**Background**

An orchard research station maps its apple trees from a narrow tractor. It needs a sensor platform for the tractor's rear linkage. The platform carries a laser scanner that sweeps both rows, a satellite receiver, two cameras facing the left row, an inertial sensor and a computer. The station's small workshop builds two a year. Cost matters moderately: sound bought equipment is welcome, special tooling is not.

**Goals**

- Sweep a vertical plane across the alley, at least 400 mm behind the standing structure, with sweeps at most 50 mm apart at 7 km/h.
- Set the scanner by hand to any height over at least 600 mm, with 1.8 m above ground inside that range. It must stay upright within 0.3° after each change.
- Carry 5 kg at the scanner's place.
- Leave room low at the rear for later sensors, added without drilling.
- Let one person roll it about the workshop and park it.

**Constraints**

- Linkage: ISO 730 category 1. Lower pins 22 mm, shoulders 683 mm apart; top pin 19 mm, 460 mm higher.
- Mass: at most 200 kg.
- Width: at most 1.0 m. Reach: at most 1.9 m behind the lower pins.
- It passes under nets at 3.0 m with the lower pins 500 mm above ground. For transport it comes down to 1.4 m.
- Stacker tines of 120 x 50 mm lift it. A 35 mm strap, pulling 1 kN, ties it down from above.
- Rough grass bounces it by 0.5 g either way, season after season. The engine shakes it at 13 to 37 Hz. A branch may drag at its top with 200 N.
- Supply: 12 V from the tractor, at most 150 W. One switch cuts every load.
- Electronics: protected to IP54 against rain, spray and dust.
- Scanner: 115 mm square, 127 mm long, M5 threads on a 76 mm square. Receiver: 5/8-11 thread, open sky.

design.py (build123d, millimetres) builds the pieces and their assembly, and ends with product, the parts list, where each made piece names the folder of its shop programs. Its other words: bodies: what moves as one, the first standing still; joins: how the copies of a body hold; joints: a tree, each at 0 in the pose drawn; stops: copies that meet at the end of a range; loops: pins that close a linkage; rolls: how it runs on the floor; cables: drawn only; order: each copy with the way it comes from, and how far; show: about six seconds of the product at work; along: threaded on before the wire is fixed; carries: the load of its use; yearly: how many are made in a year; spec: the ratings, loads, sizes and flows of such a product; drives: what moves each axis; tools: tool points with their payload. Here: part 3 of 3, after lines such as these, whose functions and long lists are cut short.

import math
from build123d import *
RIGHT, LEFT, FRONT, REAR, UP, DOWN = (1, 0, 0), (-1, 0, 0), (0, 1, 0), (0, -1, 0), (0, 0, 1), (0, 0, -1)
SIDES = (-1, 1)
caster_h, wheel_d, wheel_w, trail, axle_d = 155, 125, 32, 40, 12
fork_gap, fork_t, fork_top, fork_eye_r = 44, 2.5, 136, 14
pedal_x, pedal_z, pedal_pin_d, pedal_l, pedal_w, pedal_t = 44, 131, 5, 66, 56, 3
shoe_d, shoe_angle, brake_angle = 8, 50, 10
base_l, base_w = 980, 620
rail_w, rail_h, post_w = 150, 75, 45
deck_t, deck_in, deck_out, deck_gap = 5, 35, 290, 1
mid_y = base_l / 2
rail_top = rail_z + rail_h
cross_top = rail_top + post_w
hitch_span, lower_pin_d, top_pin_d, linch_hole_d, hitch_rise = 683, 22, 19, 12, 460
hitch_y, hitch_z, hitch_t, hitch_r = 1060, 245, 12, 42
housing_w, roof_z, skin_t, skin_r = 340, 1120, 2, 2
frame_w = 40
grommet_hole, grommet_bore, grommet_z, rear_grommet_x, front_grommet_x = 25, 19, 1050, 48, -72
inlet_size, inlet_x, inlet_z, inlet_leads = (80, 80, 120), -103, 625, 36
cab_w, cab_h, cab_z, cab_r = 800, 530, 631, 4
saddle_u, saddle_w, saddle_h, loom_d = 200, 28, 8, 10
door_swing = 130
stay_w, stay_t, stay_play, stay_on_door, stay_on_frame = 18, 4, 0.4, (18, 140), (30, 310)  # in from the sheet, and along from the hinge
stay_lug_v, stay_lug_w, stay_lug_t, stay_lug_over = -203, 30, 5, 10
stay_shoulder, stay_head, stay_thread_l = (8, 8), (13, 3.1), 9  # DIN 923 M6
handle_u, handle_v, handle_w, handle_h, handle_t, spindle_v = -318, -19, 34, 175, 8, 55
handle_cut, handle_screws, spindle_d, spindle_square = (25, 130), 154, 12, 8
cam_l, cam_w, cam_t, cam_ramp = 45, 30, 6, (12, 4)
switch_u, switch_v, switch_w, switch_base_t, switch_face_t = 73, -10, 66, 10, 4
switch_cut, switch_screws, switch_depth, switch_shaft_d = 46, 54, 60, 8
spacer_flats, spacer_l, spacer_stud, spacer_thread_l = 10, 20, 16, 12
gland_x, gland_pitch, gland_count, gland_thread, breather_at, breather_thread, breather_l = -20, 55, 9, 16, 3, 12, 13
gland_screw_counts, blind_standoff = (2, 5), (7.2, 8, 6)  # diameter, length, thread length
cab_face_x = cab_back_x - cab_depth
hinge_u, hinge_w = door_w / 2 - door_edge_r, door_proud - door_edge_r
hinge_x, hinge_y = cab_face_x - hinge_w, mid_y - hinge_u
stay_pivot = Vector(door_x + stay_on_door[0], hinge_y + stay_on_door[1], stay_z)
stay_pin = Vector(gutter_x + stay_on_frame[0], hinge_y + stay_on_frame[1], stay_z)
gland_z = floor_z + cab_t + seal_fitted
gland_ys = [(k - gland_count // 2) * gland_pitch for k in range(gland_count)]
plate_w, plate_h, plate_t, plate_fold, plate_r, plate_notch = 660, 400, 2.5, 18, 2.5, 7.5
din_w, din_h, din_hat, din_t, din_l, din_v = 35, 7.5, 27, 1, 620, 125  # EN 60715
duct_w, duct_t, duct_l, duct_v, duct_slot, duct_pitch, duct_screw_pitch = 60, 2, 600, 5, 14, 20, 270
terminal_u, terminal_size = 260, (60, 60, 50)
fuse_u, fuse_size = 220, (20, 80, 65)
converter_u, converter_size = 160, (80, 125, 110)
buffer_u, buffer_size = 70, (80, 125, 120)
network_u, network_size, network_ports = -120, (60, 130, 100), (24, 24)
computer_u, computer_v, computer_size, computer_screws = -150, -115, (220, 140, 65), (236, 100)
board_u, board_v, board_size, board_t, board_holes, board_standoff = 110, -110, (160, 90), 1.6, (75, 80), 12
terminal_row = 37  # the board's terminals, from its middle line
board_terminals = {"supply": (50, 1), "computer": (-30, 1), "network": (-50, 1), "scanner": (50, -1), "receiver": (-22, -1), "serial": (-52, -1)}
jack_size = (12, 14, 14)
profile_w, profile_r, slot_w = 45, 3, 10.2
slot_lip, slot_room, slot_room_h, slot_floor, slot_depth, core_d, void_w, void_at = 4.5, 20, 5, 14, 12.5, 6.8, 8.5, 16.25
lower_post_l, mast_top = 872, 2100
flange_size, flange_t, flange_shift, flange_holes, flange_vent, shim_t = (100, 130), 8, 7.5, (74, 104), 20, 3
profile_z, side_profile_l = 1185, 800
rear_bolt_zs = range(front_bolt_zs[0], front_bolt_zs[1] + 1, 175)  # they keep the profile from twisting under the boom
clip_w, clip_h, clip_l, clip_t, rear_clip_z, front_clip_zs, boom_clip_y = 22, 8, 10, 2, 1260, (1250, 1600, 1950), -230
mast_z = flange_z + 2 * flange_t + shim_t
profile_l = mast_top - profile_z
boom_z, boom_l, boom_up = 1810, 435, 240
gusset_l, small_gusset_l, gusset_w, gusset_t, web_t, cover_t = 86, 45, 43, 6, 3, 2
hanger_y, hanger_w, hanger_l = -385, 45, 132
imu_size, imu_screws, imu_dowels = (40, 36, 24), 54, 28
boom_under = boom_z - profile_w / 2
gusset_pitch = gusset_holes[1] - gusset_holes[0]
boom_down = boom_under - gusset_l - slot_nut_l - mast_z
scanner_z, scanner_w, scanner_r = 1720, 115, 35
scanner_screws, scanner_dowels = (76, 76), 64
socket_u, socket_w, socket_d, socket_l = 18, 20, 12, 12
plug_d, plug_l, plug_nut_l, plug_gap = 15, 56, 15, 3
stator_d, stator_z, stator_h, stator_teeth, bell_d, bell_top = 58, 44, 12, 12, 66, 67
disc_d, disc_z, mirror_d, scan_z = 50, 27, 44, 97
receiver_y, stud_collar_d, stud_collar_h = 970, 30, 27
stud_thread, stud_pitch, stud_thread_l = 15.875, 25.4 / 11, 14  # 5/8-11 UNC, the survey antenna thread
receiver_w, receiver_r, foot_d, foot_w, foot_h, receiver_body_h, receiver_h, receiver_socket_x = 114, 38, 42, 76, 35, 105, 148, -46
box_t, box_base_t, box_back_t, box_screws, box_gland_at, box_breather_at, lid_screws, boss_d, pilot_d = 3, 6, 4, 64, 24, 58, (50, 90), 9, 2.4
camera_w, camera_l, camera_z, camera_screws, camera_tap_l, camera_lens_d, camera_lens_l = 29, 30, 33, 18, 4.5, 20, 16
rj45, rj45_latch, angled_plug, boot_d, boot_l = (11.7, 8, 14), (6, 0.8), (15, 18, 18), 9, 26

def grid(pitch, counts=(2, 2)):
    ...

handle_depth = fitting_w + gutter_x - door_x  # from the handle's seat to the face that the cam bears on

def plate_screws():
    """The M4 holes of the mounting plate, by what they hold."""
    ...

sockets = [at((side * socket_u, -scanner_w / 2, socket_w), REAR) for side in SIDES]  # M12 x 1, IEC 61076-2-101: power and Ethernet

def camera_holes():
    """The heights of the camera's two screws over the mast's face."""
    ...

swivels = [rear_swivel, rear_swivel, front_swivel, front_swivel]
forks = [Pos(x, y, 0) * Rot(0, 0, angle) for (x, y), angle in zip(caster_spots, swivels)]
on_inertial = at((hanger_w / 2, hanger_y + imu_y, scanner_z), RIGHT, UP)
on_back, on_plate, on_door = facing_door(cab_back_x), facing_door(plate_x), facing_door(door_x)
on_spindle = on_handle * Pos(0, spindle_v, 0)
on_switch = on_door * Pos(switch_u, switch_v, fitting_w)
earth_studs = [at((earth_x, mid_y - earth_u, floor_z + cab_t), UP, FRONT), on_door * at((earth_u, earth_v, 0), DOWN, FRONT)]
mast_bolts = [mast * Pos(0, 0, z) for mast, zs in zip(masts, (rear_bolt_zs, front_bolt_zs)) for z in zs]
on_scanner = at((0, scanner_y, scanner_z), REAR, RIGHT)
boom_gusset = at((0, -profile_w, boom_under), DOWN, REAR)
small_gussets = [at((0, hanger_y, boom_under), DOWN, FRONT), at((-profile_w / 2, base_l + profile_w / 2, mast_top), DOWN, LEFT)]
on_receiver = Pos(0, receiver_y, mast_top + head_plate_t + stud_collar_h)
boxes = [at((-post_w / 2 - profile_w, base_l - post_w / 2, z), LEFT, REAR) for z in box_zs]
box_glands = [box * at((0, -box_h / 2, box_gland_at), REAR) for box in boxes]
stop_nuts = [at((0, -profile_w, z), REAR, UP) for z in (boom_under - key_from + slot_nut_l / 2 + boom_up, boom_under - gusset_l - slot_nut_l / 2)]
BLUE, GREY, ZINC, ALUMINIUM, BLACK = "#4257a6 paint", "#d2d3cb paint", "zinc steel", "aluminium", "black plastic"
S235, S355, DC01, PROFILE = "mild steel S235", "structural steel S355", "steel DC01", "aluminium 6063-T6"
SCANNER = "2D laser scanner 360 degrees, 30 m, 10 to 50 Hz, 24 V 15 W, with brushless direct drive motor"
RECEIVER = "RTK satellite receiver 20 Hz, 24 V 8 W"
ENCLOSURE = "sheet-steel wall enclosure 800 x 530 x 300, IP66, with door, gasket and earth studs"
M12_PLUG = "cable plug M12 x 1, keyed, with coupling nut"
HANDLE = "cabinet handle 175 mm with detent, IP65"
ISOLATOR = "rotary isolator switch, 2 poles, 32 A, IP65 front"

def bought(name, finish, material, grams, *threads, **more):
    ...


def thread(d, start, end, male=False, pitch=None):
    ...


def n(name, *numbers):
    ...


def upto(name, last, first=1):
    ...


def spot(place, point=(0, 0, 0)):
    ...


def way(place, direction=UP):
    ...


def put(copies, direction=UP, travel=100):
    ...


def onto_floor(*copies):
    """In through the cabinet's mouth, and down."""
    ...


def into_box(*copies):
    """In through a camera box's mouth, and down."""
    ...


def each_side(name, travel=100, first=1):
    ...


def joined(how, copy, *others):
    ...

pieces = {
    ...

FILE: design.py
    "Cabinet body": bought(ENCLOSURE, GREY, "steel", 16900, thread(6, *[(hinge_u - stay_on_frame[1], stay_lug_v - t, cab_face_x - stay_pin.X) for t in (0, stay_lug_t)])),
    "Door": bought(ENCLOSURE, GREY, "steel", 6100, thread(6, *[(hinge_u - stay_on_door[1], stay_lug_v - t, -stay_on_door[0]) for t in (0, stay_lug_t)])),
    "Door gasket": bought(ENCLOSURE, "black foam", "foam", 50),
    "Hinge pin": bought(ENCLOSURE, "stainless steel", "stainless steel 304", 5),
    "Plate spacer": bought("hexagon spacer M6 x 20, with stud", ZINC, "steel", 14,
                           thread(6, (0, 0, 0), (0, 0, -spacer_stud), male=True), thread(6, (0, 0, spacer_l), (0, 0, spacer_l - spacer_thread_l))),
    "Blind standoff": bought("blind self-clinching standoff M4 x 8", ZINC, "steel", 2, thread(4, (0, 0, blind_standoff[1]), (0, 0, blind_standoff[1] - blind_standoff[2]))),
    "Mount washer": bought("sealing washer M6 x 19, steel with bonded EPDM", ZINC, "steel", 3),
    "Lock washer": bought("wedge-lock washer pair M8, DIN 25201", ZINC, "steel", 1.5),
    "Box washer": bought("sealing washer M6, steel with bonded EPDM", ZINC, "steel", 1),
    "Loom saddle": bought("self-adhesive cable saddle 28 x 28 with tie", BLACK, "PA6", 2),
    "Inertial unit": bought("inertial sensor unit, USB 5 V 1 W", "#e0701c plastic", "aluminium", 60),
    "Breather": bought("membrane vent plug M12 x 1.5, long thread", BLACK, "PA6", 4, thread(breather_thread, (0, 0, 0), (0, 0, -breather_l), male=True)),
    "Earth stud": bought(ENCLOSURE, "copper", S235, 3, thread(6, (0, 0, 1), (0, 0, 14), male=True)),
    "Ring lug": bought("ring terminal M6, 6 mm2", "tin", "copper", 2),
    "Stay screw": bought("slotted shoulder screw M6 x 8, DIN 923", ZINC, "steel", 8, thread(6, (0, 0, 0), (0, 0, -stay_thread_l), male=True)),
    "Handle dish": bought(HANDLE, BLACK, "zinc", 160, *[thread(4, (0, side * handle_screws / 2, 0), (0, side * handle_screws / 2, handle_t - 1)) for side in SIDES]),
    "Handle lever": bought(HANDLE, BLACK, "zinc", 140, thread(5, (0, 0, -handle_depth - cam_t), (0, 0, 12 - handle_depth - cam_t))),
    "Handle seal": bought(HANDLE, "black rubber", "rubber EPDM", 3),
    "Latch cam": bought("ramped latch cam 45 mm for an 8 mm square", ZINC, "steel", 45),
    "Isolator body": bought(ISOLATOR, BLACK, "PA6-GF30 V0", 170, *[thread(4, (u, v, 0), (u, v, switch_base_t - 2)) for u, v in grid((switch_screws, switch_screws))]),
    "Isolator seal": bought(ISOLATOR, "black rubber", "rubber EPDM", 2.5),
    "Isolator face": bought(ISOLATOR, "#e3a81e plastic", "PC", 15),
    "Isolator knob": bought(ISOLATOR, "#d0322a plastic", "PA6-GF30", 25),
    "Mounting rail": bought("DIN rail 35 x 7.5, EN 60715", ZINC, "steel", 200),
    "Wire duct": bought("slotted wire duct 60 x 60", "#8d9296 plastic", "PVC", 220),
    "Duct lid": bought("snap-on lid for wire duct 60", "#8d9296 plastic", "PVC", 125),
    "Terminal strip": bought("terminal strip, three double-deck blocks 6 mm2, 41 A, with rail clip", "#a9adb0 plastic", "PA6 V0", 110),
    "Main fuse": bought("fuse holder with 25 A fuse and rail clip", "#e4e4df plastic", "PA6 V0", 60),
    "End clamp": bought("end clamp with rail clip", "#6f7478 plastic", "PA6", 12),
    "Converter": bought("DC/DC converter 12 V to 24 V, 150 W, reverse-polarity protected, with rail clip", ALUMINIUM, "aluminium", 800),
    "Buffer": bought("capacitor buffer module 24 V 10 A, with rail clip", "#33363b paint", "aluminium", 1100),
    "Network switch": bought("Ethernet switch, 8 ports with PoE, 24 V 15 W, with rail clip", "#2c5f8a paint", "aluminium", 650),
    "Computer": bought("fanless vehicle computer with solid-state drive, 24 V 45 W", "#2b2d30 paint", "aluminium", 2400),
    "Slot nut M8": bought("T-slot nut M8, slot 10", ZINC, "steel", 17, thread(8, (0, 0, -1), (0, 0, -slot_lip - slot_room_h))),
    "Slot nut M6": bought("T-slot nut M6, slot 10", ZINC, "steel", 18, thread(6, (0, 0, -1), (0, 0, -slot_lip - slot_room_h))),
    "Slot bar": bought("T-slot bar with two M8 holes, slot 10", ZINC, "steel", 50,
                       *[thread(8, (side * gusset_pitch / 2, 0, -1), (side * gusset_pitch / 2, 0, -slot_lip - slot_room_h)) for side in SIDES]),

    "Cable clip": bought("cable clip for slot 10", BLACK, "PA6", 3),
    "Boom gusset": bought("die-cast profile gusset 86 x 86 with centring lugs, slot 10, unpainted", ALUMINIUM, "aluminium A380", 170),
    "Boom gusset cover": bought("cover cap for gusset 86 x 86", BLACK, "PA6", 12),
    "Small gusset": bought("die-cast profile gusset 45 x 45, slot 10, unpainted", ALUMINIUM, "aluminium A380", 65),
    "Small gusset cover": bought("cover cap for gusset 45 x 45", BLACK, "PA6", 6),
    "Scanner base": bought(SCANNER, BLACK, "aluminium", 170, *[thread(5, (u, v, 0), (u, v, 11)) for u, v in grid(scanner_screws)]),
    "Scanner band": bought(SCANNER, "#2fbf9a plastic", "ABS", 35,
                           *[thread(socket_d, spot(socket, (0, 0, plug_gap - 1)), spot(socket, (0, 0, socket_l)), male=True, pitch=1) for socket in sockets]),
    "Scanner body": bought(SCANNER, "#5d5c61 plastic", "aluminium", 240),
    "Scanner window": bought(SCANNER, "#7d1a2c plastic", "acrylic", 35),
    "Scanner cap": bought(SCANNER, "#6a6866 plastic", "ABS", 22),
    "Scanner board": bought(SCANNER, "green plastic", "FR4", 55),
    "Scanner optics": bought(SCANNER, BLACK, "aluminium", 20),
    "Scanner stator": bought(SCANNER, "copper", "steel", 105),
    "Scanner rotor": bought(SCANNER, "stainless steel", "steel", 110),
    "Scanner encoder disc": bought(SCANNER, "brass", "aluminium", 8),
    "Scanner mirror": bought(SCANNER, "chrome", "aluminium", 28),
    "Scanner inner ring": bought(SCANNER, "stainless steel", "bearing steel 100Cr6", 8),
    "Scanner outer ring": bought(SCANNER, "stainless steel", "bearing steel 100Cr6", 10),
    "Plug nut": bought(M12_PLUG, "nickel", "brass", 9, thread(socket_d, (0, 0, 0), (0, 0, socket_l - plug_gap), pitch=1)),
    "Scanner plug": bought(M12_PLUG, BLACK, "PA6", 11),
    "Receiver foot": bought(RECEIVER, "#26272b plastic", "PC", 150, thread(stud_thread, (0, 0, 0), (0, 0, stud_thread_l + 3), pitch=stud_pitch)),
    "Receiver body": bought(RECEIVER, "#505257 plastic", "PC", 650),
    "Receiver dome": bought(RECEIVER, "#e6e6e2 plastic", "PC", 150),
    "Camera": bought("colour camera 29 x 29 with S-mount lens, PoE 3 W", BLACK, "aluminium", 75,
                     *[thread(3, (camera_w / 2, 0, z - camera_z), (camera_w / 2 - camera_tap_l, 0, z - camera_z), pitch=0.5) for z in camera_holes()]),
    "Camera plug": bought("angled RJ45 plug, moulded on its lead", BLACK, "PC", 8),
    "Camera glass": bought("glass window 40 x 2", "clear", "glass", 6),
    "Stay washer": {"bought": "NYLON M8"}, "Stay spring": {"bought": "DIN137 M8"}, "Gland": {"bought": "GLAND M16"},
    "Flange dowel": {"bought": "ISO2338 6x18"}, "Sensor dowel": {"bought": "ISO2338 4x10"},
    **{name: {"bought": size, "finish": ZINC} for name, size in {
        "Deck screw": "ISO7380 M5x20", "Panel screw": "ISO7380 M5x16", "Panel stud": "ISO4026 M5x30", "Panel nut": "ISO7040 M5", "Panel washer": "ISO7089 M5",
        "Handle screw": "ISO7380 M5x10", "Inlet stud": "STUD M5x14", "Inlet nut": "ISO7040 M5",
        "Clinch nut": "CLINCH M4", "Breather nut": "ISO4035 M12x1.5", "Cam screw": "ISO7380 M5x10", "Cam washer": "ISO7089 M5",
        "Pin washer": "ISO7089 M20", "Pin nut": "ISO7040 M20", "Caster bolt": "ISO4017 M8x12", "Caster washer": "ISO7089 M8",
        "Inertial screw": "ISO7380 M5x12", "Gland plate screw": "ISO7380 M4x6", "Door screw": "ISO7380 M4x8", "Device screw": "ISO7380 M4x8", "Gland nut": "ISO4035 M16x1.5",
        "Earth nut": "ISO7040 M6", "Plate screw": "ISO7380 M6x10", "Board standoff": "STANDOFF M3x12", "Board screw": "ISO7045 M3x6",
        "Flange bolt": "ISO4762 M8x20", "Profile bolt": "ISO4762 M6x90", "Lower profile bolt": "ISO4762 M6x50", "Mast bolt": "ISO7380 M8x55", "Stop screw": "ISO4026 M8x12",
        "Clamp screw": "ISO4762 M8x20", "Gusset screw": "ISO4762 M8x16", "Adapter screw": "ISO4762 M6x20", "Scanner screw": "ISO4762 M5x30",
        "Head screw": "ISO4762 M8x25", "Stud screw": "ISO4762 M5x30", "Box screw": "ISO4762 M6x20",
        "Bracket screw": "ISO4762 M4x10", "Camera screw": "ISO4762 M3x8", "Lid screw": "TAPPING 2.9x19"}.items()},
}

scanner_case = [f"Scanner {part}-1" for part in ("base", "band", "body", "window", "cap", "board", "optics", "stator")] + upto("Scanner outer ring", 2)
scanner_rotor = [f"Scanner {part}-1" for part in ("rotor", "encoder disc", "mirror")] + upto("Scanner inner ring", 2)
fork_copies = upto("Braked fork", 2) + upto("Plain fork", 2)
corners = ["rear left", "rear right", "front left", "front right"]
rail_devices = ["End clamp-1", "Network switch-1", "End clamp-2", "End clamp-3", "Buffer-1", "End clamp-4", "Converter-1", "End clamp-5", "Main fuse-1", "Terminal strip-1", "End clamp-6"]
device_screws = sum(len(spots) for spots in plate_screws().values())
top_stop, low_stop, hanger_nut, head_nut = upto("Slot nut M8", len(mast_bolts) + 4, len(mast_bolts) + 1)

bodies = {
    "frame": ["Fork rail-1"],
    "boom": ["Boom-1", "Boom gusset-1", "Boom gusset cover-1", "Small gusset-1", "Small gusset cover-1", "Scanner hanger-1", "Scanner adapter-1", "Cable clip-2",
             hanger_nut, *upto("Slot bar", 2), *upto("Clamp screw", 2), *upto("Lock washer", 2), *upto("Gusset screw", 4), *upto("Adapter screw", 2), *upto("Scanner screw", 4),
             *upto("Plug nut", 2), *upto("Scanner plug", 2), *upto("Sensor dowel", 4), "Inertial unit-1", *upto("Inertial screw", 2), *scanner_case],
    "boom stop": [low_stop, "Stop screw-2"],
    "rotor": scanner_rotor,
    "door": ["Door-1", "Door gasket-1", "Handle seal-1", "Handle dish-1", "Isolator seal-1", "Isolator body-1", "Isolator face-1", "Earth stud-2", "Ring lug-2", "Earth nut-2",
             "Stay screw-1", "Stay spring-1", *upto("Stay washer", 2), "Loom saddle-1", *upto("Door screw", 6)],
    "stay": ["Door stay-1"],
    "lever": ["Handle lever-1", "Latch cam-1", "Cam washer-1", "Cam screw-1"],
    "knob": ["Isolator knob-1"],
    "top pin": ["Top pin-1", "Linch pin-3", "Linch ring-3"],
    **{f"{corner} fork": [fork] for corner, fork in zip(corners, fork_copies)},
    **{f"{corner} wheel": [f"Caster wheel-{k}"] for k, corner in enumerate(corners, 1)},
    **{f"{corner} pedal": [f"Brake pedal-{k}"] for k, corner in enumerate(corners[:2], 1)},
}

joints = [
    {"name": "boom height", "type": "slide", "on": "frame", "moves": "boom", "at": (0, -profile_w, boom_under - gusset_l / 2), "axis": UP, "range": [-boom_down, boom_up],
     "after": {"boom stop": -boom_down}, "holds_by": ["Slot bar-1", "Rear profile-1"]},
    # A locked slot nut stands under the gusset: it bears the boom if the clamp eases, and keeps the height that was measured
    {"name": "boom stop", "type": "slide", "on": "frame", "moves": "boom stop", "at": spot(stop_nuts[1]), "axis": UP, "range": [-boom_down, boom_up],
     "after": {"boom height": boom_up}, "holds_by": ["Stop screw-2", "Rear profile-1"]},
    {"name": "scan", "type": "hinge", "on": "boom", "moves": "rotor", "at": spot(on_scanner, (0, 0, stator_z + stator_h / 2)), "axis": REAR},
    {"name": "door", "type": "hinge", "on": "frame", "moves": "door", "at": (hinge_x, hinge_y, cab_z), "axis": UP, "range": [0, door_swing], "after": {"latch": 90},
     "holds_by": ["Latch cam-1", "Cabinet body-1"]},
    {"name": "door stay", "type": "hinge", "on": "door", "moves": "stay", "at": tuple(stay_pivot), "axis": UP, "holds_by": ["Stay washer-4", "Door stay-1"]},
    {"name": "latch", "type": "hinge", "on": "door", "moves": "lever", "at": spot(on_spindle), "axis": LEFT, "range": [0, 90], "holds_by": ["Handle lever-1", "Handle dish-1"]},
    {"name": "isolator", "type": "hinge", "on": "door", "moves": "knob", "at": spot(on_switch), "axis": LEFT, "range": [0, 90], "holds_by": ["Isolator knob-1", "Isolator body-1"]},
    {"name": "top pin", "type": "hinge", "on": "frame", "moves": "top pin", "at": (0, hitch_y, hitch_z + hitch_rise), "axis": RIGHT},  # it is free to turn in the clevis
    *[{"name": f"{corner} swivel", "type": "hinge", "on": "frame", "moves": f"{corner} fork", "at": spot(fork, (0, 0, fork_top)), "axis": UP} for corner, fork in zip(corners, forks)],
    *[{"name": f"{corner} wheel", "type": "hinge", "on": f"{corner} fork", "moves": f"{corner} wheel", "at": spot(fork, (trail, 0, wheel_d / 2)), "axis": way(fork, FRONT)}
      for corner, fork in zip(corners, forks)],
    *[{"name": f"{corner} brake", "type": "hinge", "on": f"{corner} fork", "moves": f"{corner} pedal", "at": spot(fork, (pedal_x, 0, pedal_z)), "axis": way(fork, FRONT),
       "range": [0, brake_angle], "holds_by": [f"Brake pedal-{k}", f"Braked fork-{k}"]} for k, (corner, fork) in enumerate(zip(corners[:2], forks), 1)],
]

# MAG fillet and flare welds on the frame, which carries the loads from tube to tube; TIG seams and stitches on the sheet.
joins = [
    *joined("weld", "Front lower post-1", "Cross member-2", "Backing post-1", "Top tie-2", "Clevis plate-1", "Clevis plate-2", "Lower flange-2"),
    *joined("weld", "Rear lower post-1", "Cross member-1", "Top tie-1", "Lower flange-1"),
    *joined("weld", "Cross member-1", "Corner post-1", "Corner post-3"),
    *joined("weld", "Cross member-2", "Corner post-2", "Corner post-4", "Backing post-1", "Hitch plate-1", "Hitch plate-2"),
    *joined("weld", "Fork rail-1", "Caster pad-1", "Caster pad-3", *upto("Deck tie", 3), "Cross member-1", "Cross member-2", "Hitch plate-1"),
    *joined("weld", "Fork rail-2", "Caster pad-2", "Caster pad-4", *upto("Deck tie", 3), "Cross member-1", "Cross member-2", "Hitch plate-2"),
    *joined("weld", "Top rail-1", "Corner post-1", "Corner post-2", "Top tie-1", "Top tie-2"),
    *joined("weld", "Top rail-2", "Corner post-3", "Corner post-4", "Top tie-1", "Top tie-2"),
    *joined("weld", "Top tie-2", "Backing post-1", "Roof bow-1"),
    *joined("weld", "Cabinet rail-1", "Corner post-3", "Corner post-4"), *joined("weld", "Cabinet rail-2", "Corner post-3", "Corner post-4"),
    *joined("weld", "Cabinet bearer-1", "Corner post-1", "Corner post-3"), *joined("weld", "Cabinet bearer-2", "Corner post-2", "Corner post-4"),
    *joined("weld", "End wall-1", "Cross member-1", "Rear lower post-1", "Corner post-1", "Top tie-1"),
    *joined("weld", "Rear wall-1", "Cross member-1", "Rear lower post-1", "Corner post-3", "Top tie-1"),
    *joined("weld", "Front wall-1", "Cross member-2", "Front lower post-1", "Corner post-2", "Top tie-2"),
    *joined("weld", "End wall-2", "Cross member-2", "Front lower post-1", "Corner post-4", "Top tie-2"),
    *joined("weld", "Hood-1", "Rear wall-1", "Front wall-1", *upto("End wall", 2), "Corner post-1", "Corner post-2", "Roof bow-1"),
    ["Rear upper post-1", "Mast flange-1", "weld"], ["Front upper post-1", "Mast flange-2", "weld"],
    *joined("glue", "Door-1", "Loom saddle-1", "Door gasket-1"), *joined("press", "Cabinet body-1", *upto("Hinge pin", 2)),  # the pins are knurled
    *[[f"Camera {a}-{k}", f"Camera {b}-{k}", "glue"] for a, b in (("glass", "lid"), ("box", "base")) for k in (1, 2)],  # polyurethane sealant
    *[[f"Camera plug-{k}", f"Camera-{k}", "snap"] for k in (1, 2)],
    *joined("press", "Lower flange-1", *upto("Flange dowel", 2)), *joined("press", "Lower flange-2", *upto("Flange dowel", 4, 3)),
    *joined("press", "Scanner adapter-1", *upto("Sensor dowel", 2)), *joined("press", "Scanner hanger-1", *upto("Sensor dowel", 4, 3)),
    # Clinch parts are held by metal that flows into their undercut; heads and undercuts are left out
    *joined("press", "Gland plate-1", *upto("Blind standoff", 10)), *joined("press", "Mounting plate-1", *upto("Board standoff", 6), *upto("Clinch nut", device_screws)),
    *joined("press", "Front wall-1", *upto("Inlet stud", 2)),
    *[[f"Rivet nut M5-{k}", tube, "stake"] for k, tube in enumerate([*n("Deck tie", 1, 1, 2, 2, 3, 3, 3, 3, 2, 2, 1, 1), *n("Corner post", 3, 3, 3, 4, 4, 4)], 1)],
    *[[f"Rivet nut M6-{k}", tube, "stake"] for k, tube in enumerate([*n("Rear lower post", 1) * 3, *n("Cabinet rail", 1, 2) * 3], 1)],
    *joined("press", "Cross member-1", "Tube plug-1", "Tube plug-2"), ["Tube plug-3", "Rear upper post-1", "press"],
    *joined("clamp", "Mounting rail-1", *rail_devices),
    ["Cable clip-1", "Rear profile-1", "clamp"], ["Cable clip-2", "Boom-1", "clamp"], *joined("clamp", "Side profile-1", *upto("Cable clip", 5, 3)),
    ["Duct lid-1", "Wire duct-1", "snap"],
    ["Boom gusset cover-1", "Boom gusset-1", "snap"], ["Small gusset cover-1", "Small gusset-1", "snap"], ["Small gusset cover-2", "Small gusset-2", "snap"],
]

door_open = {copy: (-150, 0, 0) for body in ("door", "stay", "lever", "knob") for copy in bodies[body] if not copy.startswith(("Latch cam", "Cam "))}
rear_bolts = len(rear_bolt_zs)

# Every metal thread without a nylon-insert nut, a lock nut or a lock washer gets medium threadlocker, but for the plugs, the receiver and the stop under the boom.
order = [
    {"group": "electrics", "steps": [
        {"put": ["Mounting plate-1"]}, put(upto("Board standoff", 6) + upto("Clinch nut", device_screws), RIGHT, 30),
        put(["Mounting rail-1", "Wire duct-1", "Computer-1", "Fuse board-1"], LEFT), put(upto("Device screw", device_screws) + upto("Board screw", 6), LEFT),
        *[put(device, REAR, din_l) for device in rail_devices], put("Duct lid-1", LEFT, 30)]},
    {"group": "gland plate", "steps": [
        {"put": ["Gland plate-1"]}, put(upto("Blind standoff", 10), UP, 20), put(upto("Gland", 8) + ["Breather-1"], DOWN, 40), put(upto("Gland nut", 8) + ["Breather nut-1"], UP, 30)]},
    {"group": "front wall", "steps": [{"put": ["Front wall-1"]}, put(upto("Inlet stud", 2), REAR, 30)]},
    {"group": "service panel", "steps": [{"put": ["Service panel-1"]}, put(upto("Panel handle", 2), RIGHT), put(upto("Handle screw", 4), LEFT, 30)]},
    # The door comes off by its two pins, and is fitted out on the bench
    {"group": "door", "steps": [
        {"put": ["Door-1", "Door gasket-1", "Earth stud-2"]}, put(["Ring lug-2", "Loom saddle-1"], RIGHT), put("Earth nut-2", RIGHT),
        put(["Handle seal-1", "Isolator seal-1"], LEFT), put(["Handle dish-1", "Handle lever-1"], LEFT), put(["Isolator body-1", "Isolator face-1", "Isolator knob-1"], LEFT),
        put(upto("Door screw", 6), RIGHT), *[put(copy, UP, 30) for copy in ("Stay washer-1", "Door stay-1", "Stay washer-2", "Stay spring-1", "Stay screw-1")]]},
    {"group": "cabinet", "steps": [
        {"put": ["Cabinet body-1", "Earth stud-1"]}, onto_floor("Gland seal-1"), onto_floor("@gland plate"), put(upto("Gland plate screw", 10), DOWN, 40),
        onto_floor("Ring lug-1"), onto_floor("Earth nut-1")]},
    {"group": "scanner arm", "steps": [
        {"put": ["Boom-1"]}, put("Slot bar-2", FRONT), put([hanger_nut, "Cable clip-2"], REAR, boom_l),
        put(["Boom gusset-1", "Small gusset-1"], DOWN), put(n("Gusset screw", 1, 2, 4), DOWN),
        {"group": "hanger", "steps": [{"put": ["Scanner hanger-1"]}, put(n("Sensor dowel", 3, 4), RIGHT, 20)]}, put("@hanger", DOWN), put("Gusset screw-3", FRONT, 40),
        put("Small gusset cover-1", way(small_gussets[0], (1, 0, 1)), 30),
        {"group": "adapter", "steps": [{"put": ["Scanner adapter-1"]}, put(upto("Sensor dowel", 2), REAR, 20)]}, put("@adapter", REAR), put(upto("Adapter screw", 2), REAR),
        put(scanner_case + scanner_rotor, REAR), put(upto("Scanner screw", 4), FRONT, 60), put("Inertial unit-1", RIGHT, 50), put(upto("Inertial screw", 2), RIGHT, 50),
        *[put([f"Plug nut-{k}", f"Scanner plug-{k}"], DOWN, 50) for k in (1, 2)]]},
    {"group": "rear mast", "steps": [
        {"put": ["Mast flange-1"]}, put("Rear upper post-1"), put(upto("Post sleeve", rear_bolts), FRONT, 50), put("Tube plug-3"),
        {"group": "rear slots", "steps": [
            {"put": ["Rear profile-1"]}, put([*upto("Slot nut M8", rear_bolts), low_stop, "Slot bar-1", top_stop], UP, profile_l), put(upto("Stop screw", 2), REAR, 30)]},
        put("@rear slots", REAR), put(upto("Mast bolt", rear_bolts), FRONT)]},
    *[{"group": f"lid {k}", "steps": [{"put": [f"Camera lid-{k}"]}, put(f"Camera glass-{k}", RIGHT, 20)]} for k in (1, 2)],
    *[{"group": f"box {k}", "steps": [
        {"put": [f"Camera base-{k}"]}, put(f"Camera box-{k}", LEFT), put(f"Gland-{8 + k}", DOWN, 30), into_box(f"Gland nut-{8 + k}")]} for k in (1, 2)],
    # Each camera is plugged in and screwed to its bracket on the bench; its lead then goes out through the gland
    *[{"group": f"camera {k}", "steps": [
        {"put": [f"Camera-{k}"]}, put(f"Camera plug-{k}", RIGHT, 30), put(f"Camera bracket-{k}", REAR, 50), put(n("Camera screw", 2 * k - 1, 2 * k), REAR, 20)]} for k in (1, 2)],
    {"group": "front mast", "steps": [
        {"put": ["Mast flange-2"]}, put("Front upper post-1"), put(n("Post sleeve", rear_bolts + 1, rear_bolts + 2), REAR, 50),
        {"group": "front slots", "steps": [{"put": ["Front profile-1"]}, put(n("Slot nut M8", rear_bolts + 1), DOWN), put([*n("Slot nut M8", rear_bolts + 2), head_nut], UP)]},
        put("@front slots", FRONT), put(n("Mast bolt", rear_bolts + 1, rear_bolts + 2), REAR),
        {"group": "right slots", "steps": [{"put": ["Side profile-2"]}, put("Slot nut M6-1", DOWN, 300), put("Slot nut M6-2", UP, 300)]},
        {"group": "left slots", "steps": [{"put": ["Side profile-1"]}, *[put(f"Slot nut M6-{k}", UP, side_profile_l) for k in range(3, 7)],
                                          *[put(f"Cable clip-{k}", UP, side_profile_l) for k in (3, 4, 5)]]},
        put("@right slots", RIGHT), put("@left slots", LEFT), put(upto("Profile bolt", 2), LEFT, 120),
        put("Head plate-1"), put("Head screw-1"), put("Small gusset-2", LEFT), put("Gusset screw-5", LEFT, 40), put("Gusset screw-6", DOWN, 40),
        put("Small gusset cover-2", way(small_gussets[1], (1, 0, 1)), 30), put("Antenna stud-1"), put("Stud screw-1"), put(["Receiver foot-1", "Receiver body-1", "Receiver dome-1"]),
        put("@box 1", LEFT), put("@box 2", LEFT), put(upto("Box washer", 4), LEFT), put(upto("Box screw", 4), LEFT),
        put(n("Breather", 2, 3), DOWN, 30), into_box(*n("Breather nut", 2, 3)),
        put("@camera 1", LEFT), put("@camera 2", LEFT), put(upto("Bracket screw", 4), LEFT),
        put(upto("Lid seal", 2), LEFT), put("@lid 1", LEFT), put("@lid 2", LEFT), put(upto("Lid screw", 8), LEFT)]},

    {"put": upto("Fork rail", 2)}, put(upto("Caster pad", 4), DOWN), put(upto("Deck tie", 3)), put(upto("Cross member", 2)), *each_side("Hitch plate"),
    put(["Rear lower post-1", "Front lower post-1"]), *each_side("Clevis plate"), put("Backing post-1", REAR), put(upto("Corner post", 4)),
    put(upto("Top rail", 2)), put(upto("Top tie", 2)), put(upto("Cabinet rail", 2), RIGHT), put(upto("Cabinet bearer", 2), LEFT, 400),
    put(["Rear wall-1", *upto("End wall", 2)], UP, 900), put("@front wall", UP, 900), put("Hood-1", UP, 1000), put("Roof bow-1"), put(upto("Lower flange", 2)),
    put(upto("Rivet nut M5", 12), UP, 30), put(upto("Rivet nut M5", 18, 13), RIGHT, 30), put(upto("Rivet nut M6", 3), REAR, 30), put(upto("Rivet nut M6", 9, 4), LEFT, 320),
    *[put([f"Caster plate-{k}", fork, f"Caster wheel-{k}", *n("Brake pedal", k) * (k < 3)], DOWN) for k, fork in enumerate(fork_copies, 1)],
    *[{**put(upto(f"Caster {part}", 16), DOWN, 30), "aside": {copy: (0, 0, -60) for copy in [*fork_copies, *upto("Caster wheel", 4), *upto("Brake pedal", 2)]}} for part in ("washer", "bolt")],
    *each_side("Tube plug", 30), *each_side("Deck", 300), put(upto("Deck screw", 12), UP, 40),
    put("Lower profile-1", REAR), put(upto("Lower profile bolt", 3), REAR, 80),
    put("Grommet-1", REAR, 20), put("Grommet-2", FRONT, 20), put("Inlet box-1", FRONT), put(upto("Inlet nut", 2), FRONT, 30),
    put("@cabinet", LEFT, 400), put(upto("Mount washer", 6), LEFT, 340), put(upto("Plate spacer", 6), LEFT, 340), put("@electrics", LEFT, 340), put(upto("Plate screw", 6), LEFT, 340),
    onto_floor("Stay washer-3"), put("@door", LEFT, 200), put("Hinge pin-1", DOWN, 70), put("Hinge pin-2", UP, 70),
    *[{"put": [copy], "path": [(0, 0, 30), (-75, 0, 0), (0, -500, 0)], "aside": door_open} for copy in ("Stay washer-4", "Stay spring-2", "Stay screw-2")],
    *[{"put": [copy], "path": [(20, 0, 0), (0, -60, 0), (-90, 0, 0), (0, 300, 0)], "aside": door_open} for copy in ("Latch cam-1", "Cam washer-1", "Cam screw-1")],
    put(upto("Panel stud", 2), RIGHT, 40), put("@service panel", RIGHT), put(upto("Panel washer", 6), RIGHT, 30), put(upto("Panel screw", 4) + upto("Panel nut", 2), RIGHT, 30),
    put(upto("Flange dowel", 4), UP, 30), put(upto("Mast shim", 2)), put("@rear mast"), put("@front mast"),
    *[{"put": n("Flange bolt", *numbers), "path": [(0, 0, 35), (side * 200, 0, 0)]} for side, numbers in zip(SIDES, ((3, 4, 5, 6), (1, 2, 7, 8)))], put("Cable clip-1", UP, profile_l),
    put("@scanner arm", REAR), put(upto("Lock washer", 2), REAR, 40), put(upto("Clamp screw", 2), REAR, 40), put("Boom gusset cover-1", way(boom_gusset, (1, 0, 1)), 30),
    *each_side("Lower pin"), put("Pin washer-1", RIGHT, 50), put("Pin washer-2", LEFT, 50), put("Pin nut-1", RIGHT, 50), put("Pin nut-2", LEFT, 50),
    put("Top pin-1", LEFT, 120), *[put([f"Linch pin-{k}", f"Linch ring-{k}"], UP, 60) for k in (1, 2, 3)],
]

# Supply: 12 V, 25 A from the tractor's three-pole socket, by the inlet box and a 2 x 4 mm2 cable to the terminal strip. The plus wire passes the
#   25 A main fuse and the isolator's first pole to the converter (13 A at full load).
# 24 V, 6.3 A from the converter, through the buffer and the isolator's second pole to the fuse board: the red knob cuts every load, the scanner's motor too.
# The cabinet's body and door are bonded to the minus terminal. Network leads get their plugs in the cabinet, after passing the glands.
# Fuse board: computer 5 A, network switch 2 A, scanner 2 A, receiver 1 A. The scanner's motor and encoder hang on its own board, inside it.
# 48 V over Ethernet from the switch to both cameras; 5 V USB from the computer to the inertial unit, which rides beside the scanner.
# Data: scanner, cameras, computer and the driver's tablet on the switch; the receiver's serial lines and timing pulse by the fuse board to the computer.
RED, DARK, LIGHT, GREEN, EARTH = "red rubber", "black rubber", "#c9c9c2 rubber", "#4f9c86 rubber", "#a9b52f rubber"
deck_top, terminal_w = rail_top + deck_t, board_standoff - plate_t + board_t + 3
lying_z = deck_top + 8
jacks = [(network_u + u, din_v + v, network_size[2] - jack_size[2]) for u, v in grid(network_ports, (2, 4))]
computer_jacks = [(computer_u + computer_size[0] / 2 - 20, computer_v + v, computer_size[2] - jack_size[2]) for _, v in grid((0, 40), (1, 3))]
drip_z, drip_r = 940, 20  # the boom leads' drip loop
rise_x, lead_pitch = 34, 6
IN, OUT, HIGHER, LOWER = (0, 0, -1), (0, 0, 1), (0, 1, 0), (0, -1, 0)  # as seen on the mounting plate


def lead(d, finish, *stretches):
    return {"d": d, "finish": finish, "through": [point for stretch in stretches for point in stretch]}


def run(*points, body="frame", place=Location()):
    return [[body, spot(place, point), way(place, Vector(direction).normalized())] for point, direction in points]


def inside(*points, body="frame"):
    return run(*points, body=body, place=on_plate)


def under(u, size):
    return u, din_v - size[1] / 2


def terminal(name):
    u, row = board_terminals[name]
    return board_u + u, board_v + row * terminal_row


def ducted(start, end, lane, w_start=None, w_end=None):
    """From one terminal through a slot into the duct, along it, and out to another."""
    bend, along = duct_pitch, math.copysign(1, end[0] - start[0])
    enter, leave = math.copysign(1, duct_v - start[1]), math.copysign(1, end[1] - duct_v)
    level = sorted({start[0] + along * bend, end[0] - along * bend}, reverse=along < 0)
    return inside(((*start, w_start or lane), (0, enter, 0)), ((start[0], duct_v - enter * bend, lane), (0, enter, 0)), *[((u, duct_v, lane), (along, 0, 0)) for u in level],
                  ((end[0], duct_v + leave * bend, lane), (0, leave, 0)), ((*end, w_end or lane), (0, leave, 0)))


def up_gland(k, x, heading):
    """Along the deck at x, then up through a gland."""
    y = mid_y + gland_ys[k]
    return run(((x, y - heading * 75, lying_z), (0, heading, 0)), ((gland_x, y, gland_z - 35), UP), ((gland_x, y, gland_z + 12), UP))


def down_wall(x, y, heading, z=950):
    """Down between an end wall and the cabinet, and out onto the deck."""
    return run(((x, y, z), DOWN), ((x, y, deck_top + 66), DOWN), ((x, y + heading * 60, lying_z), (0, heading, 0)))


def through_grommet(x, z, wall_y, heading):
    return run(((x, wall_y - heading * 38, z + 32), DOWN), ((x, wall_y - heading * 6, z), (0, heading, 0)), ((x, wall_y + heading * 6, z), (0, heading, 0)),
               ((x, wall_y + heading * 32, z - 26), DOWN))


def to_jack(jack, reach=45):
    u, v, w = jack
    return inside(((u, v - reach, w + jack_size[2] + reach), HIGHER), ((u, v, w + jack_size[2] + 3), IN), (jack, IN))


def to_board(name):
    u, v = terminal(name)
    return inside(((u, v - 15, terminal_w), HIGHER), ((u, v, terminal_w), HIGHER))


def from_plug(socket, shift, sag):
    """Down from a plug under the scanner, round in a loop, and up in front of the hanger."""
    x, y, z = spot(on_scanner * socket, (0, 0, plug_gap + plug_l))
    return run(((x, y, z), DOWN), (((x + rise_x + shift) / 2, (y + hanger_y) / 2, z - sag), (0.4, 1, 0)), ((rise_x + shift, hanger_y + 8, z + 8), UP),
               ((rise_x + shift, hanger_y + 14, scanner_z - 20), (0, 0.3, 1)), body="boom")


def boom_lead(shift, bulge):
    """Under the boom, down its gusset, round the slack loop and down the rear mast; shift is its place among the three.

    The leads slide in the mast's clip, and the drip loop below it pays out what the top of the boom's range needs."""
    drip_x, drip_y = rear_grommet_x + shift, post_w - skin_t - drip_r
    x, eye_z = profile_w / 2 + clip_t + clip_h / 2, boom_under - clip_t - clip_h / 2
    return [*run(((rise_x + shift - 6, boom_clip_y - 85, eye_z - 14), (-0.3, 1, 0.4)), ((shift, boom_clip_y - clip_l, eye_z), FRONT), ((shift, boom_clip_y + clip_l, eye_z), FRONT),
                 ((x, -profile_w - gusset_l - 8, eye_z - 6 + shift), FRONT), ((x, -50 + shift, 1720), DOWN), body="boom"),
            *run(((x, -146 + shift, 1582), (0, -1, -1)), ((x, -bulge, 1450), DOWN), ((x, -116, 1352 - shift), (0, 1, -0.55)),
                 ((x, -profile_w / 2 + shift, rear_clip_z + clip_l), DOWN), ((x, -profile_w / 2 + shift, rear_clip_z - clip_l), DOWN), ((flange_size[0] / 2 + 5, -profile_w / 2 + shift, mast_z - flange_t), DOWN),
                 ((drip_x, drip_y - 2 * drip_r, grommet_z + drip_r), DOWN), ((drip_x, drip_y - 2 * drip_r, drip_z + drip_r), DOWN), ((drip_x, drip_y - drip_r, drip_z), FRONT), ((drip_x, drip_y, drip_z + drip_r), UP),
                 ((drip_x, drip_y - 4, grommet_z - drip_r), UP)),
            *through_grommet(drip_x, grommet_z, post_w - skin_t / 2, 1)[1:], *down_wall(drip_x, post_w + 24, 1)]


def down_front_mast(x, start_z, x_in):
    y = base_l + clip_t + clip_h / 2
    return [*run(((x, y, start_z), DOWN), ((x, y, front_clip_zs[0] - clip_l), DOWN), ((x_in, y + 2, mast_z), DOWN))]


def front_entry(shift_x, shift_z):
    x = front_grommet_x + shift_x
    return through_grommet(x, grommet_z + shift_z, base_l - post_w + skin_t / 2, -1) + down_wall(x, base_l - post_w - 24, -1)


def round_leg(x, wide):
    """From the inlet box down the front wall, round the hood's leg and back under the cabinet."""
    y, leg_x = base_l - post_w + skin_t + inlet_size[1] / 2, -housing_w / 2 - wide
    return run(((x, y, inlet_z - inlet_size[2] / 2 - 18), DOWN), ((x, y, 420), DOWN), ((leg_x + 6, base_l - post_w + wide + 4, cross_top + 30), (-0.7, -0.5, -1)),
               ((leg_x - 6, base_l - post_w - frame_w, deck_top + 16), (0.2, -1, -0.5)), ((-135, 858 - wide, lying_z), (1, -0.8, 0)))


cables = [
    lead(9.5, DARK, round_leg(inlet_x - inlet_leads / 2, 10), run(((-60, 740, lying_z), REAR)), up_gland(0, -60, -1),
         inside(((terminal_u + duct_pitch, duct_v - duct_w, 42), HIGHER), ((*under(terminal_u + duct_pitch, terminal_size), 42), HIGHER))),
    lead(6, LIGHT, round_leg(inlet_x + inlet_leads / 2, 22), up_gland(8, -75, -1), to_jack(jacks[0])),
    lead(5.5, LIGHT, from_plug(sockets[0], -lead_pitch, 46), boom_lead(-lead_pitch, 224), up_gland(1, rear_grommet_x - lead_pitch, 1), to_board("scanner")),
    lead(6, GREEN, from_plug(sockets[1], 0, 40), boom_lead(0, 203), up_gland(4, rear_grommet_x, 1), to_jack(jacks[4])),
    lead(5.5, DARK, run((spot(on_receiver, (receiver_socket_x, 0, foot_h - 14)), DOWN), ((-84, receiver_y - 8, mast_top - 15), DOWN)),
         down_front_mast(-profile_w + 3, 1975, front_grommet_x + 5), front_entry(4, 3), up_gland(2, -45, -1), to_board("receiver")),
    lead(6, DARK, run((spot(boxes[1], (0, -boot_l, box_gland_at)), DOWN), (spot(box_glands[1], (0, 0, 28)), DOWN), ((-82, base_l + 8, 1780), (0.4, 0.15, -1))),
         down_front_mast(-profile_w - 5, 1700, front_grommet_x - 2), front_entry(-4, 3), up_gland(6, -85, -1), to_jack(jacks[5], 60)),
    lead(6, DARK, run((spot(boxes[0], (0, -boot_l, box_gland_at)), DOWN), (spot(box_glands[0], (0, 0, 28)), DOWN)),
         front_entry(0, -4), up_gland(7, -95, -1), to_jack(jacks[1], 60)),
    lead(4.5, DARK, run((spot(on_inertial, (0, -imu_size[1] / 2, rise_x + lead_pitch - hanger_w / 2)), FRONT), body="boom"), boom_lead(lead_pitch, 190),
         up_gland(5, rear_grommet_x + lead_pitch, 1), to_jack(computer_jacks[0], 40)),
    lead(4, RED, ducted(under(terminal_u + duct_pitch, terminal_size), under(fuse_u, fuse_size), 20)),
    lead(4, RED, ducted(under(fuse_u, fuse_size), under(terminal_u, terminal_size), 32)),
    lead(loom_d, LIGHT, inside(((terminal_u, din_v, terminal_size[2]), OUT), ((290, 40, 130), LOWER), ((295, -120, 145), LOWER), ((285, -165, 190), OUT)),
         run(((265, -115, -35), HIGHER), ((saddle_u + 12, switch_v, -saddle_h), LEFT), ((saddle_u - 12, switch_v, -saddle_h), LEFT),
             ((switch_u + switch_cut / 2 - 0.5, switch_v, -switch_depth / 2), LEFT), body="door", place=on_door)),
    lead(4, RED, ducted(under(terminal_u - duct_pitch, terminal_size), under(converter_u + duct_pitch, converter_size), 26)),
    lead(4, DARK, ducted(under(terminal_u + duct_pitch, terminal_size), under(converter_u + duct_pitch, converter_size), 38)),
    lead(3, RED, ducted(under(converter_u - duct_pitch, converter_size), under(buffer_u + 30, buffer_size), 44)),
    lead(3, DARK, ducted(under(converter_u, converter_size), under(buffer_u + 10, buffer_size), 39)),
    lead(3, RED, ducted(under(buffer_u - 10, buffer_size), under(terminal_u, terminal_size), 10)),
    lead(3, RED, ducted(under(terminal_u - duct_pitch, terminal_size), terminal("supply"), terminal_w)),
    lead(3, DARK, ducted(under(buffer_u - 30, buffer_size), terminal("supply"), 19, w_end=terminal_w)),
    lead(5, LIGHT, ducted(terminal("computer"), (computer_u + 70, computer_v + computer_size[1] / 2), 24, w_start=terminal_w)),
    lead(5, LIGHT, ducted(terminal("network"), under(network_u, network_size), 30, w_start=terminal_w)),
    lead(4.5, LIGHT, inside(((computer_u + computer_size[0] / 2, computer_v - 30, 30), RIGHT), ((10, -185, 22), RIGHT)), to_board("serial")),
    lead(6, GREEN, inside((computer_jacks[2], OUT), ((*computer_jacks[2][:2], computer_size[2] + 3), OUT), ((-70, -20, 120), HIGHER)), to_jack(jacks[6], 75)),
    lead(4, EARTH, run(((20, 0, 4), RIGHT), ((45, -15, 40), UP), ((20, -10, 220), UP), place=earth_studs[0]),
         run(((80, 0, 22), LEFT), ((20, 0, 4), LEFT), body="door", place=earth_studs[1])),
    lead(3, EARTH, inside(((*under(terminal_u + duct_pitch, terminal_size), 10), LOWER), ((terminal_u + duct_pitch, duct_v - duct_w, 10), LOWER), ((240, -215, 70), (0, -1, 1))),
         run(((55, -45, 18), FRONT), ((20, 0, 4), LEFT), place=earth_studs[0])),
]

product = {
    "name": "Tractor-mounted orchard sensor carrier",
    "yearly": 2,
    "pieces": pieces,
    "bodies": bodies,
    "joins": joins,
    "joints": joints,
    "loops": [{"between": ["stay", "frame"], "type": "slot", "at": tuple(stay_pin), "axis": UP, "along": tuple((stay_pin - stay_pivot).normalized())}],
    "stops": [
        {"joint": "boom height", "at": boom_up, "between": ["Boom gusset-1", top_stop]},
        {"joint": "boom height", "at": -boom_down, "between": ["Boom gusset-1", low_stop]},
        {"joint": "boom stop", "at": boom_up, "between": [low_stop, "Boom gusset-1"]},
        {"joint": "boom stop", "at": -boom_down, "between": [low_stop, "Mast flange-1"]},
        {"joint": "door", "at": door_swing, "between": ["Door stay-1", "Stay screw-2"]},
        *[{"joint": f"{corner} brake", "at": brake_angle, "between": [f"Brake pedal-{k}", f"Caster wheel-{k}"]} for k, corner in enumerate(corners[:2], 1)],
    ],
    "drives": [{"joint": "scan", "by": ["Scanner stator-1", "Scanner rotor-1"], "rated": 0.02, "peak": 0.06, "speed": 18000, "brake": False}],
    "tools": [{"on": "Scanner adapter-1", "at": spot(on_scanner, (0, 0, scan_z)), "payload_kg": 5}],
    "rolls": {"along": FRONT, "wheels": [[f"{corner} wheel", f"Caster wheel-{k}"] for k, corner in enumerate(corners, 1)]},
    "cables": cables,
    "order": order,
    "show": [
        {"move": {"latch": 90, "boom height": -400, "boom stop": -400}, "seconds": 0.7},
        {"move": {"door": 110}, "seconds": 0.9},
        {"move": {"door": 0, "boom height": 150, "boom stop": 150}, "seconds": 0.9},
        {"move": {"latch": 0, "isolator": 90, **{f"{corner} swivel": 270 - angle for corner, angle in zip(corners, swivels)}}, "seconds": 0.6},
        {"move": {"roll": 900, "scan": 3600}, "seconds": 3, "steady": True},
    ],
    "carries": [{"on": ["Scanner adapter-1"], "newtons": 50}],
    "spec": {
        "grams": 160000,
        "volts": 12, "watts": 150,  # the converter's rating; the loads come to about 100 W
        "ip": 54,  # of the cabinet; the blue housing round it is open below
        "loads": [{"on": "Boom-1", "newtons": 50, "way": DOWN, "at": (0, -profile_w - boom_l, boom_z)}],
    },
}
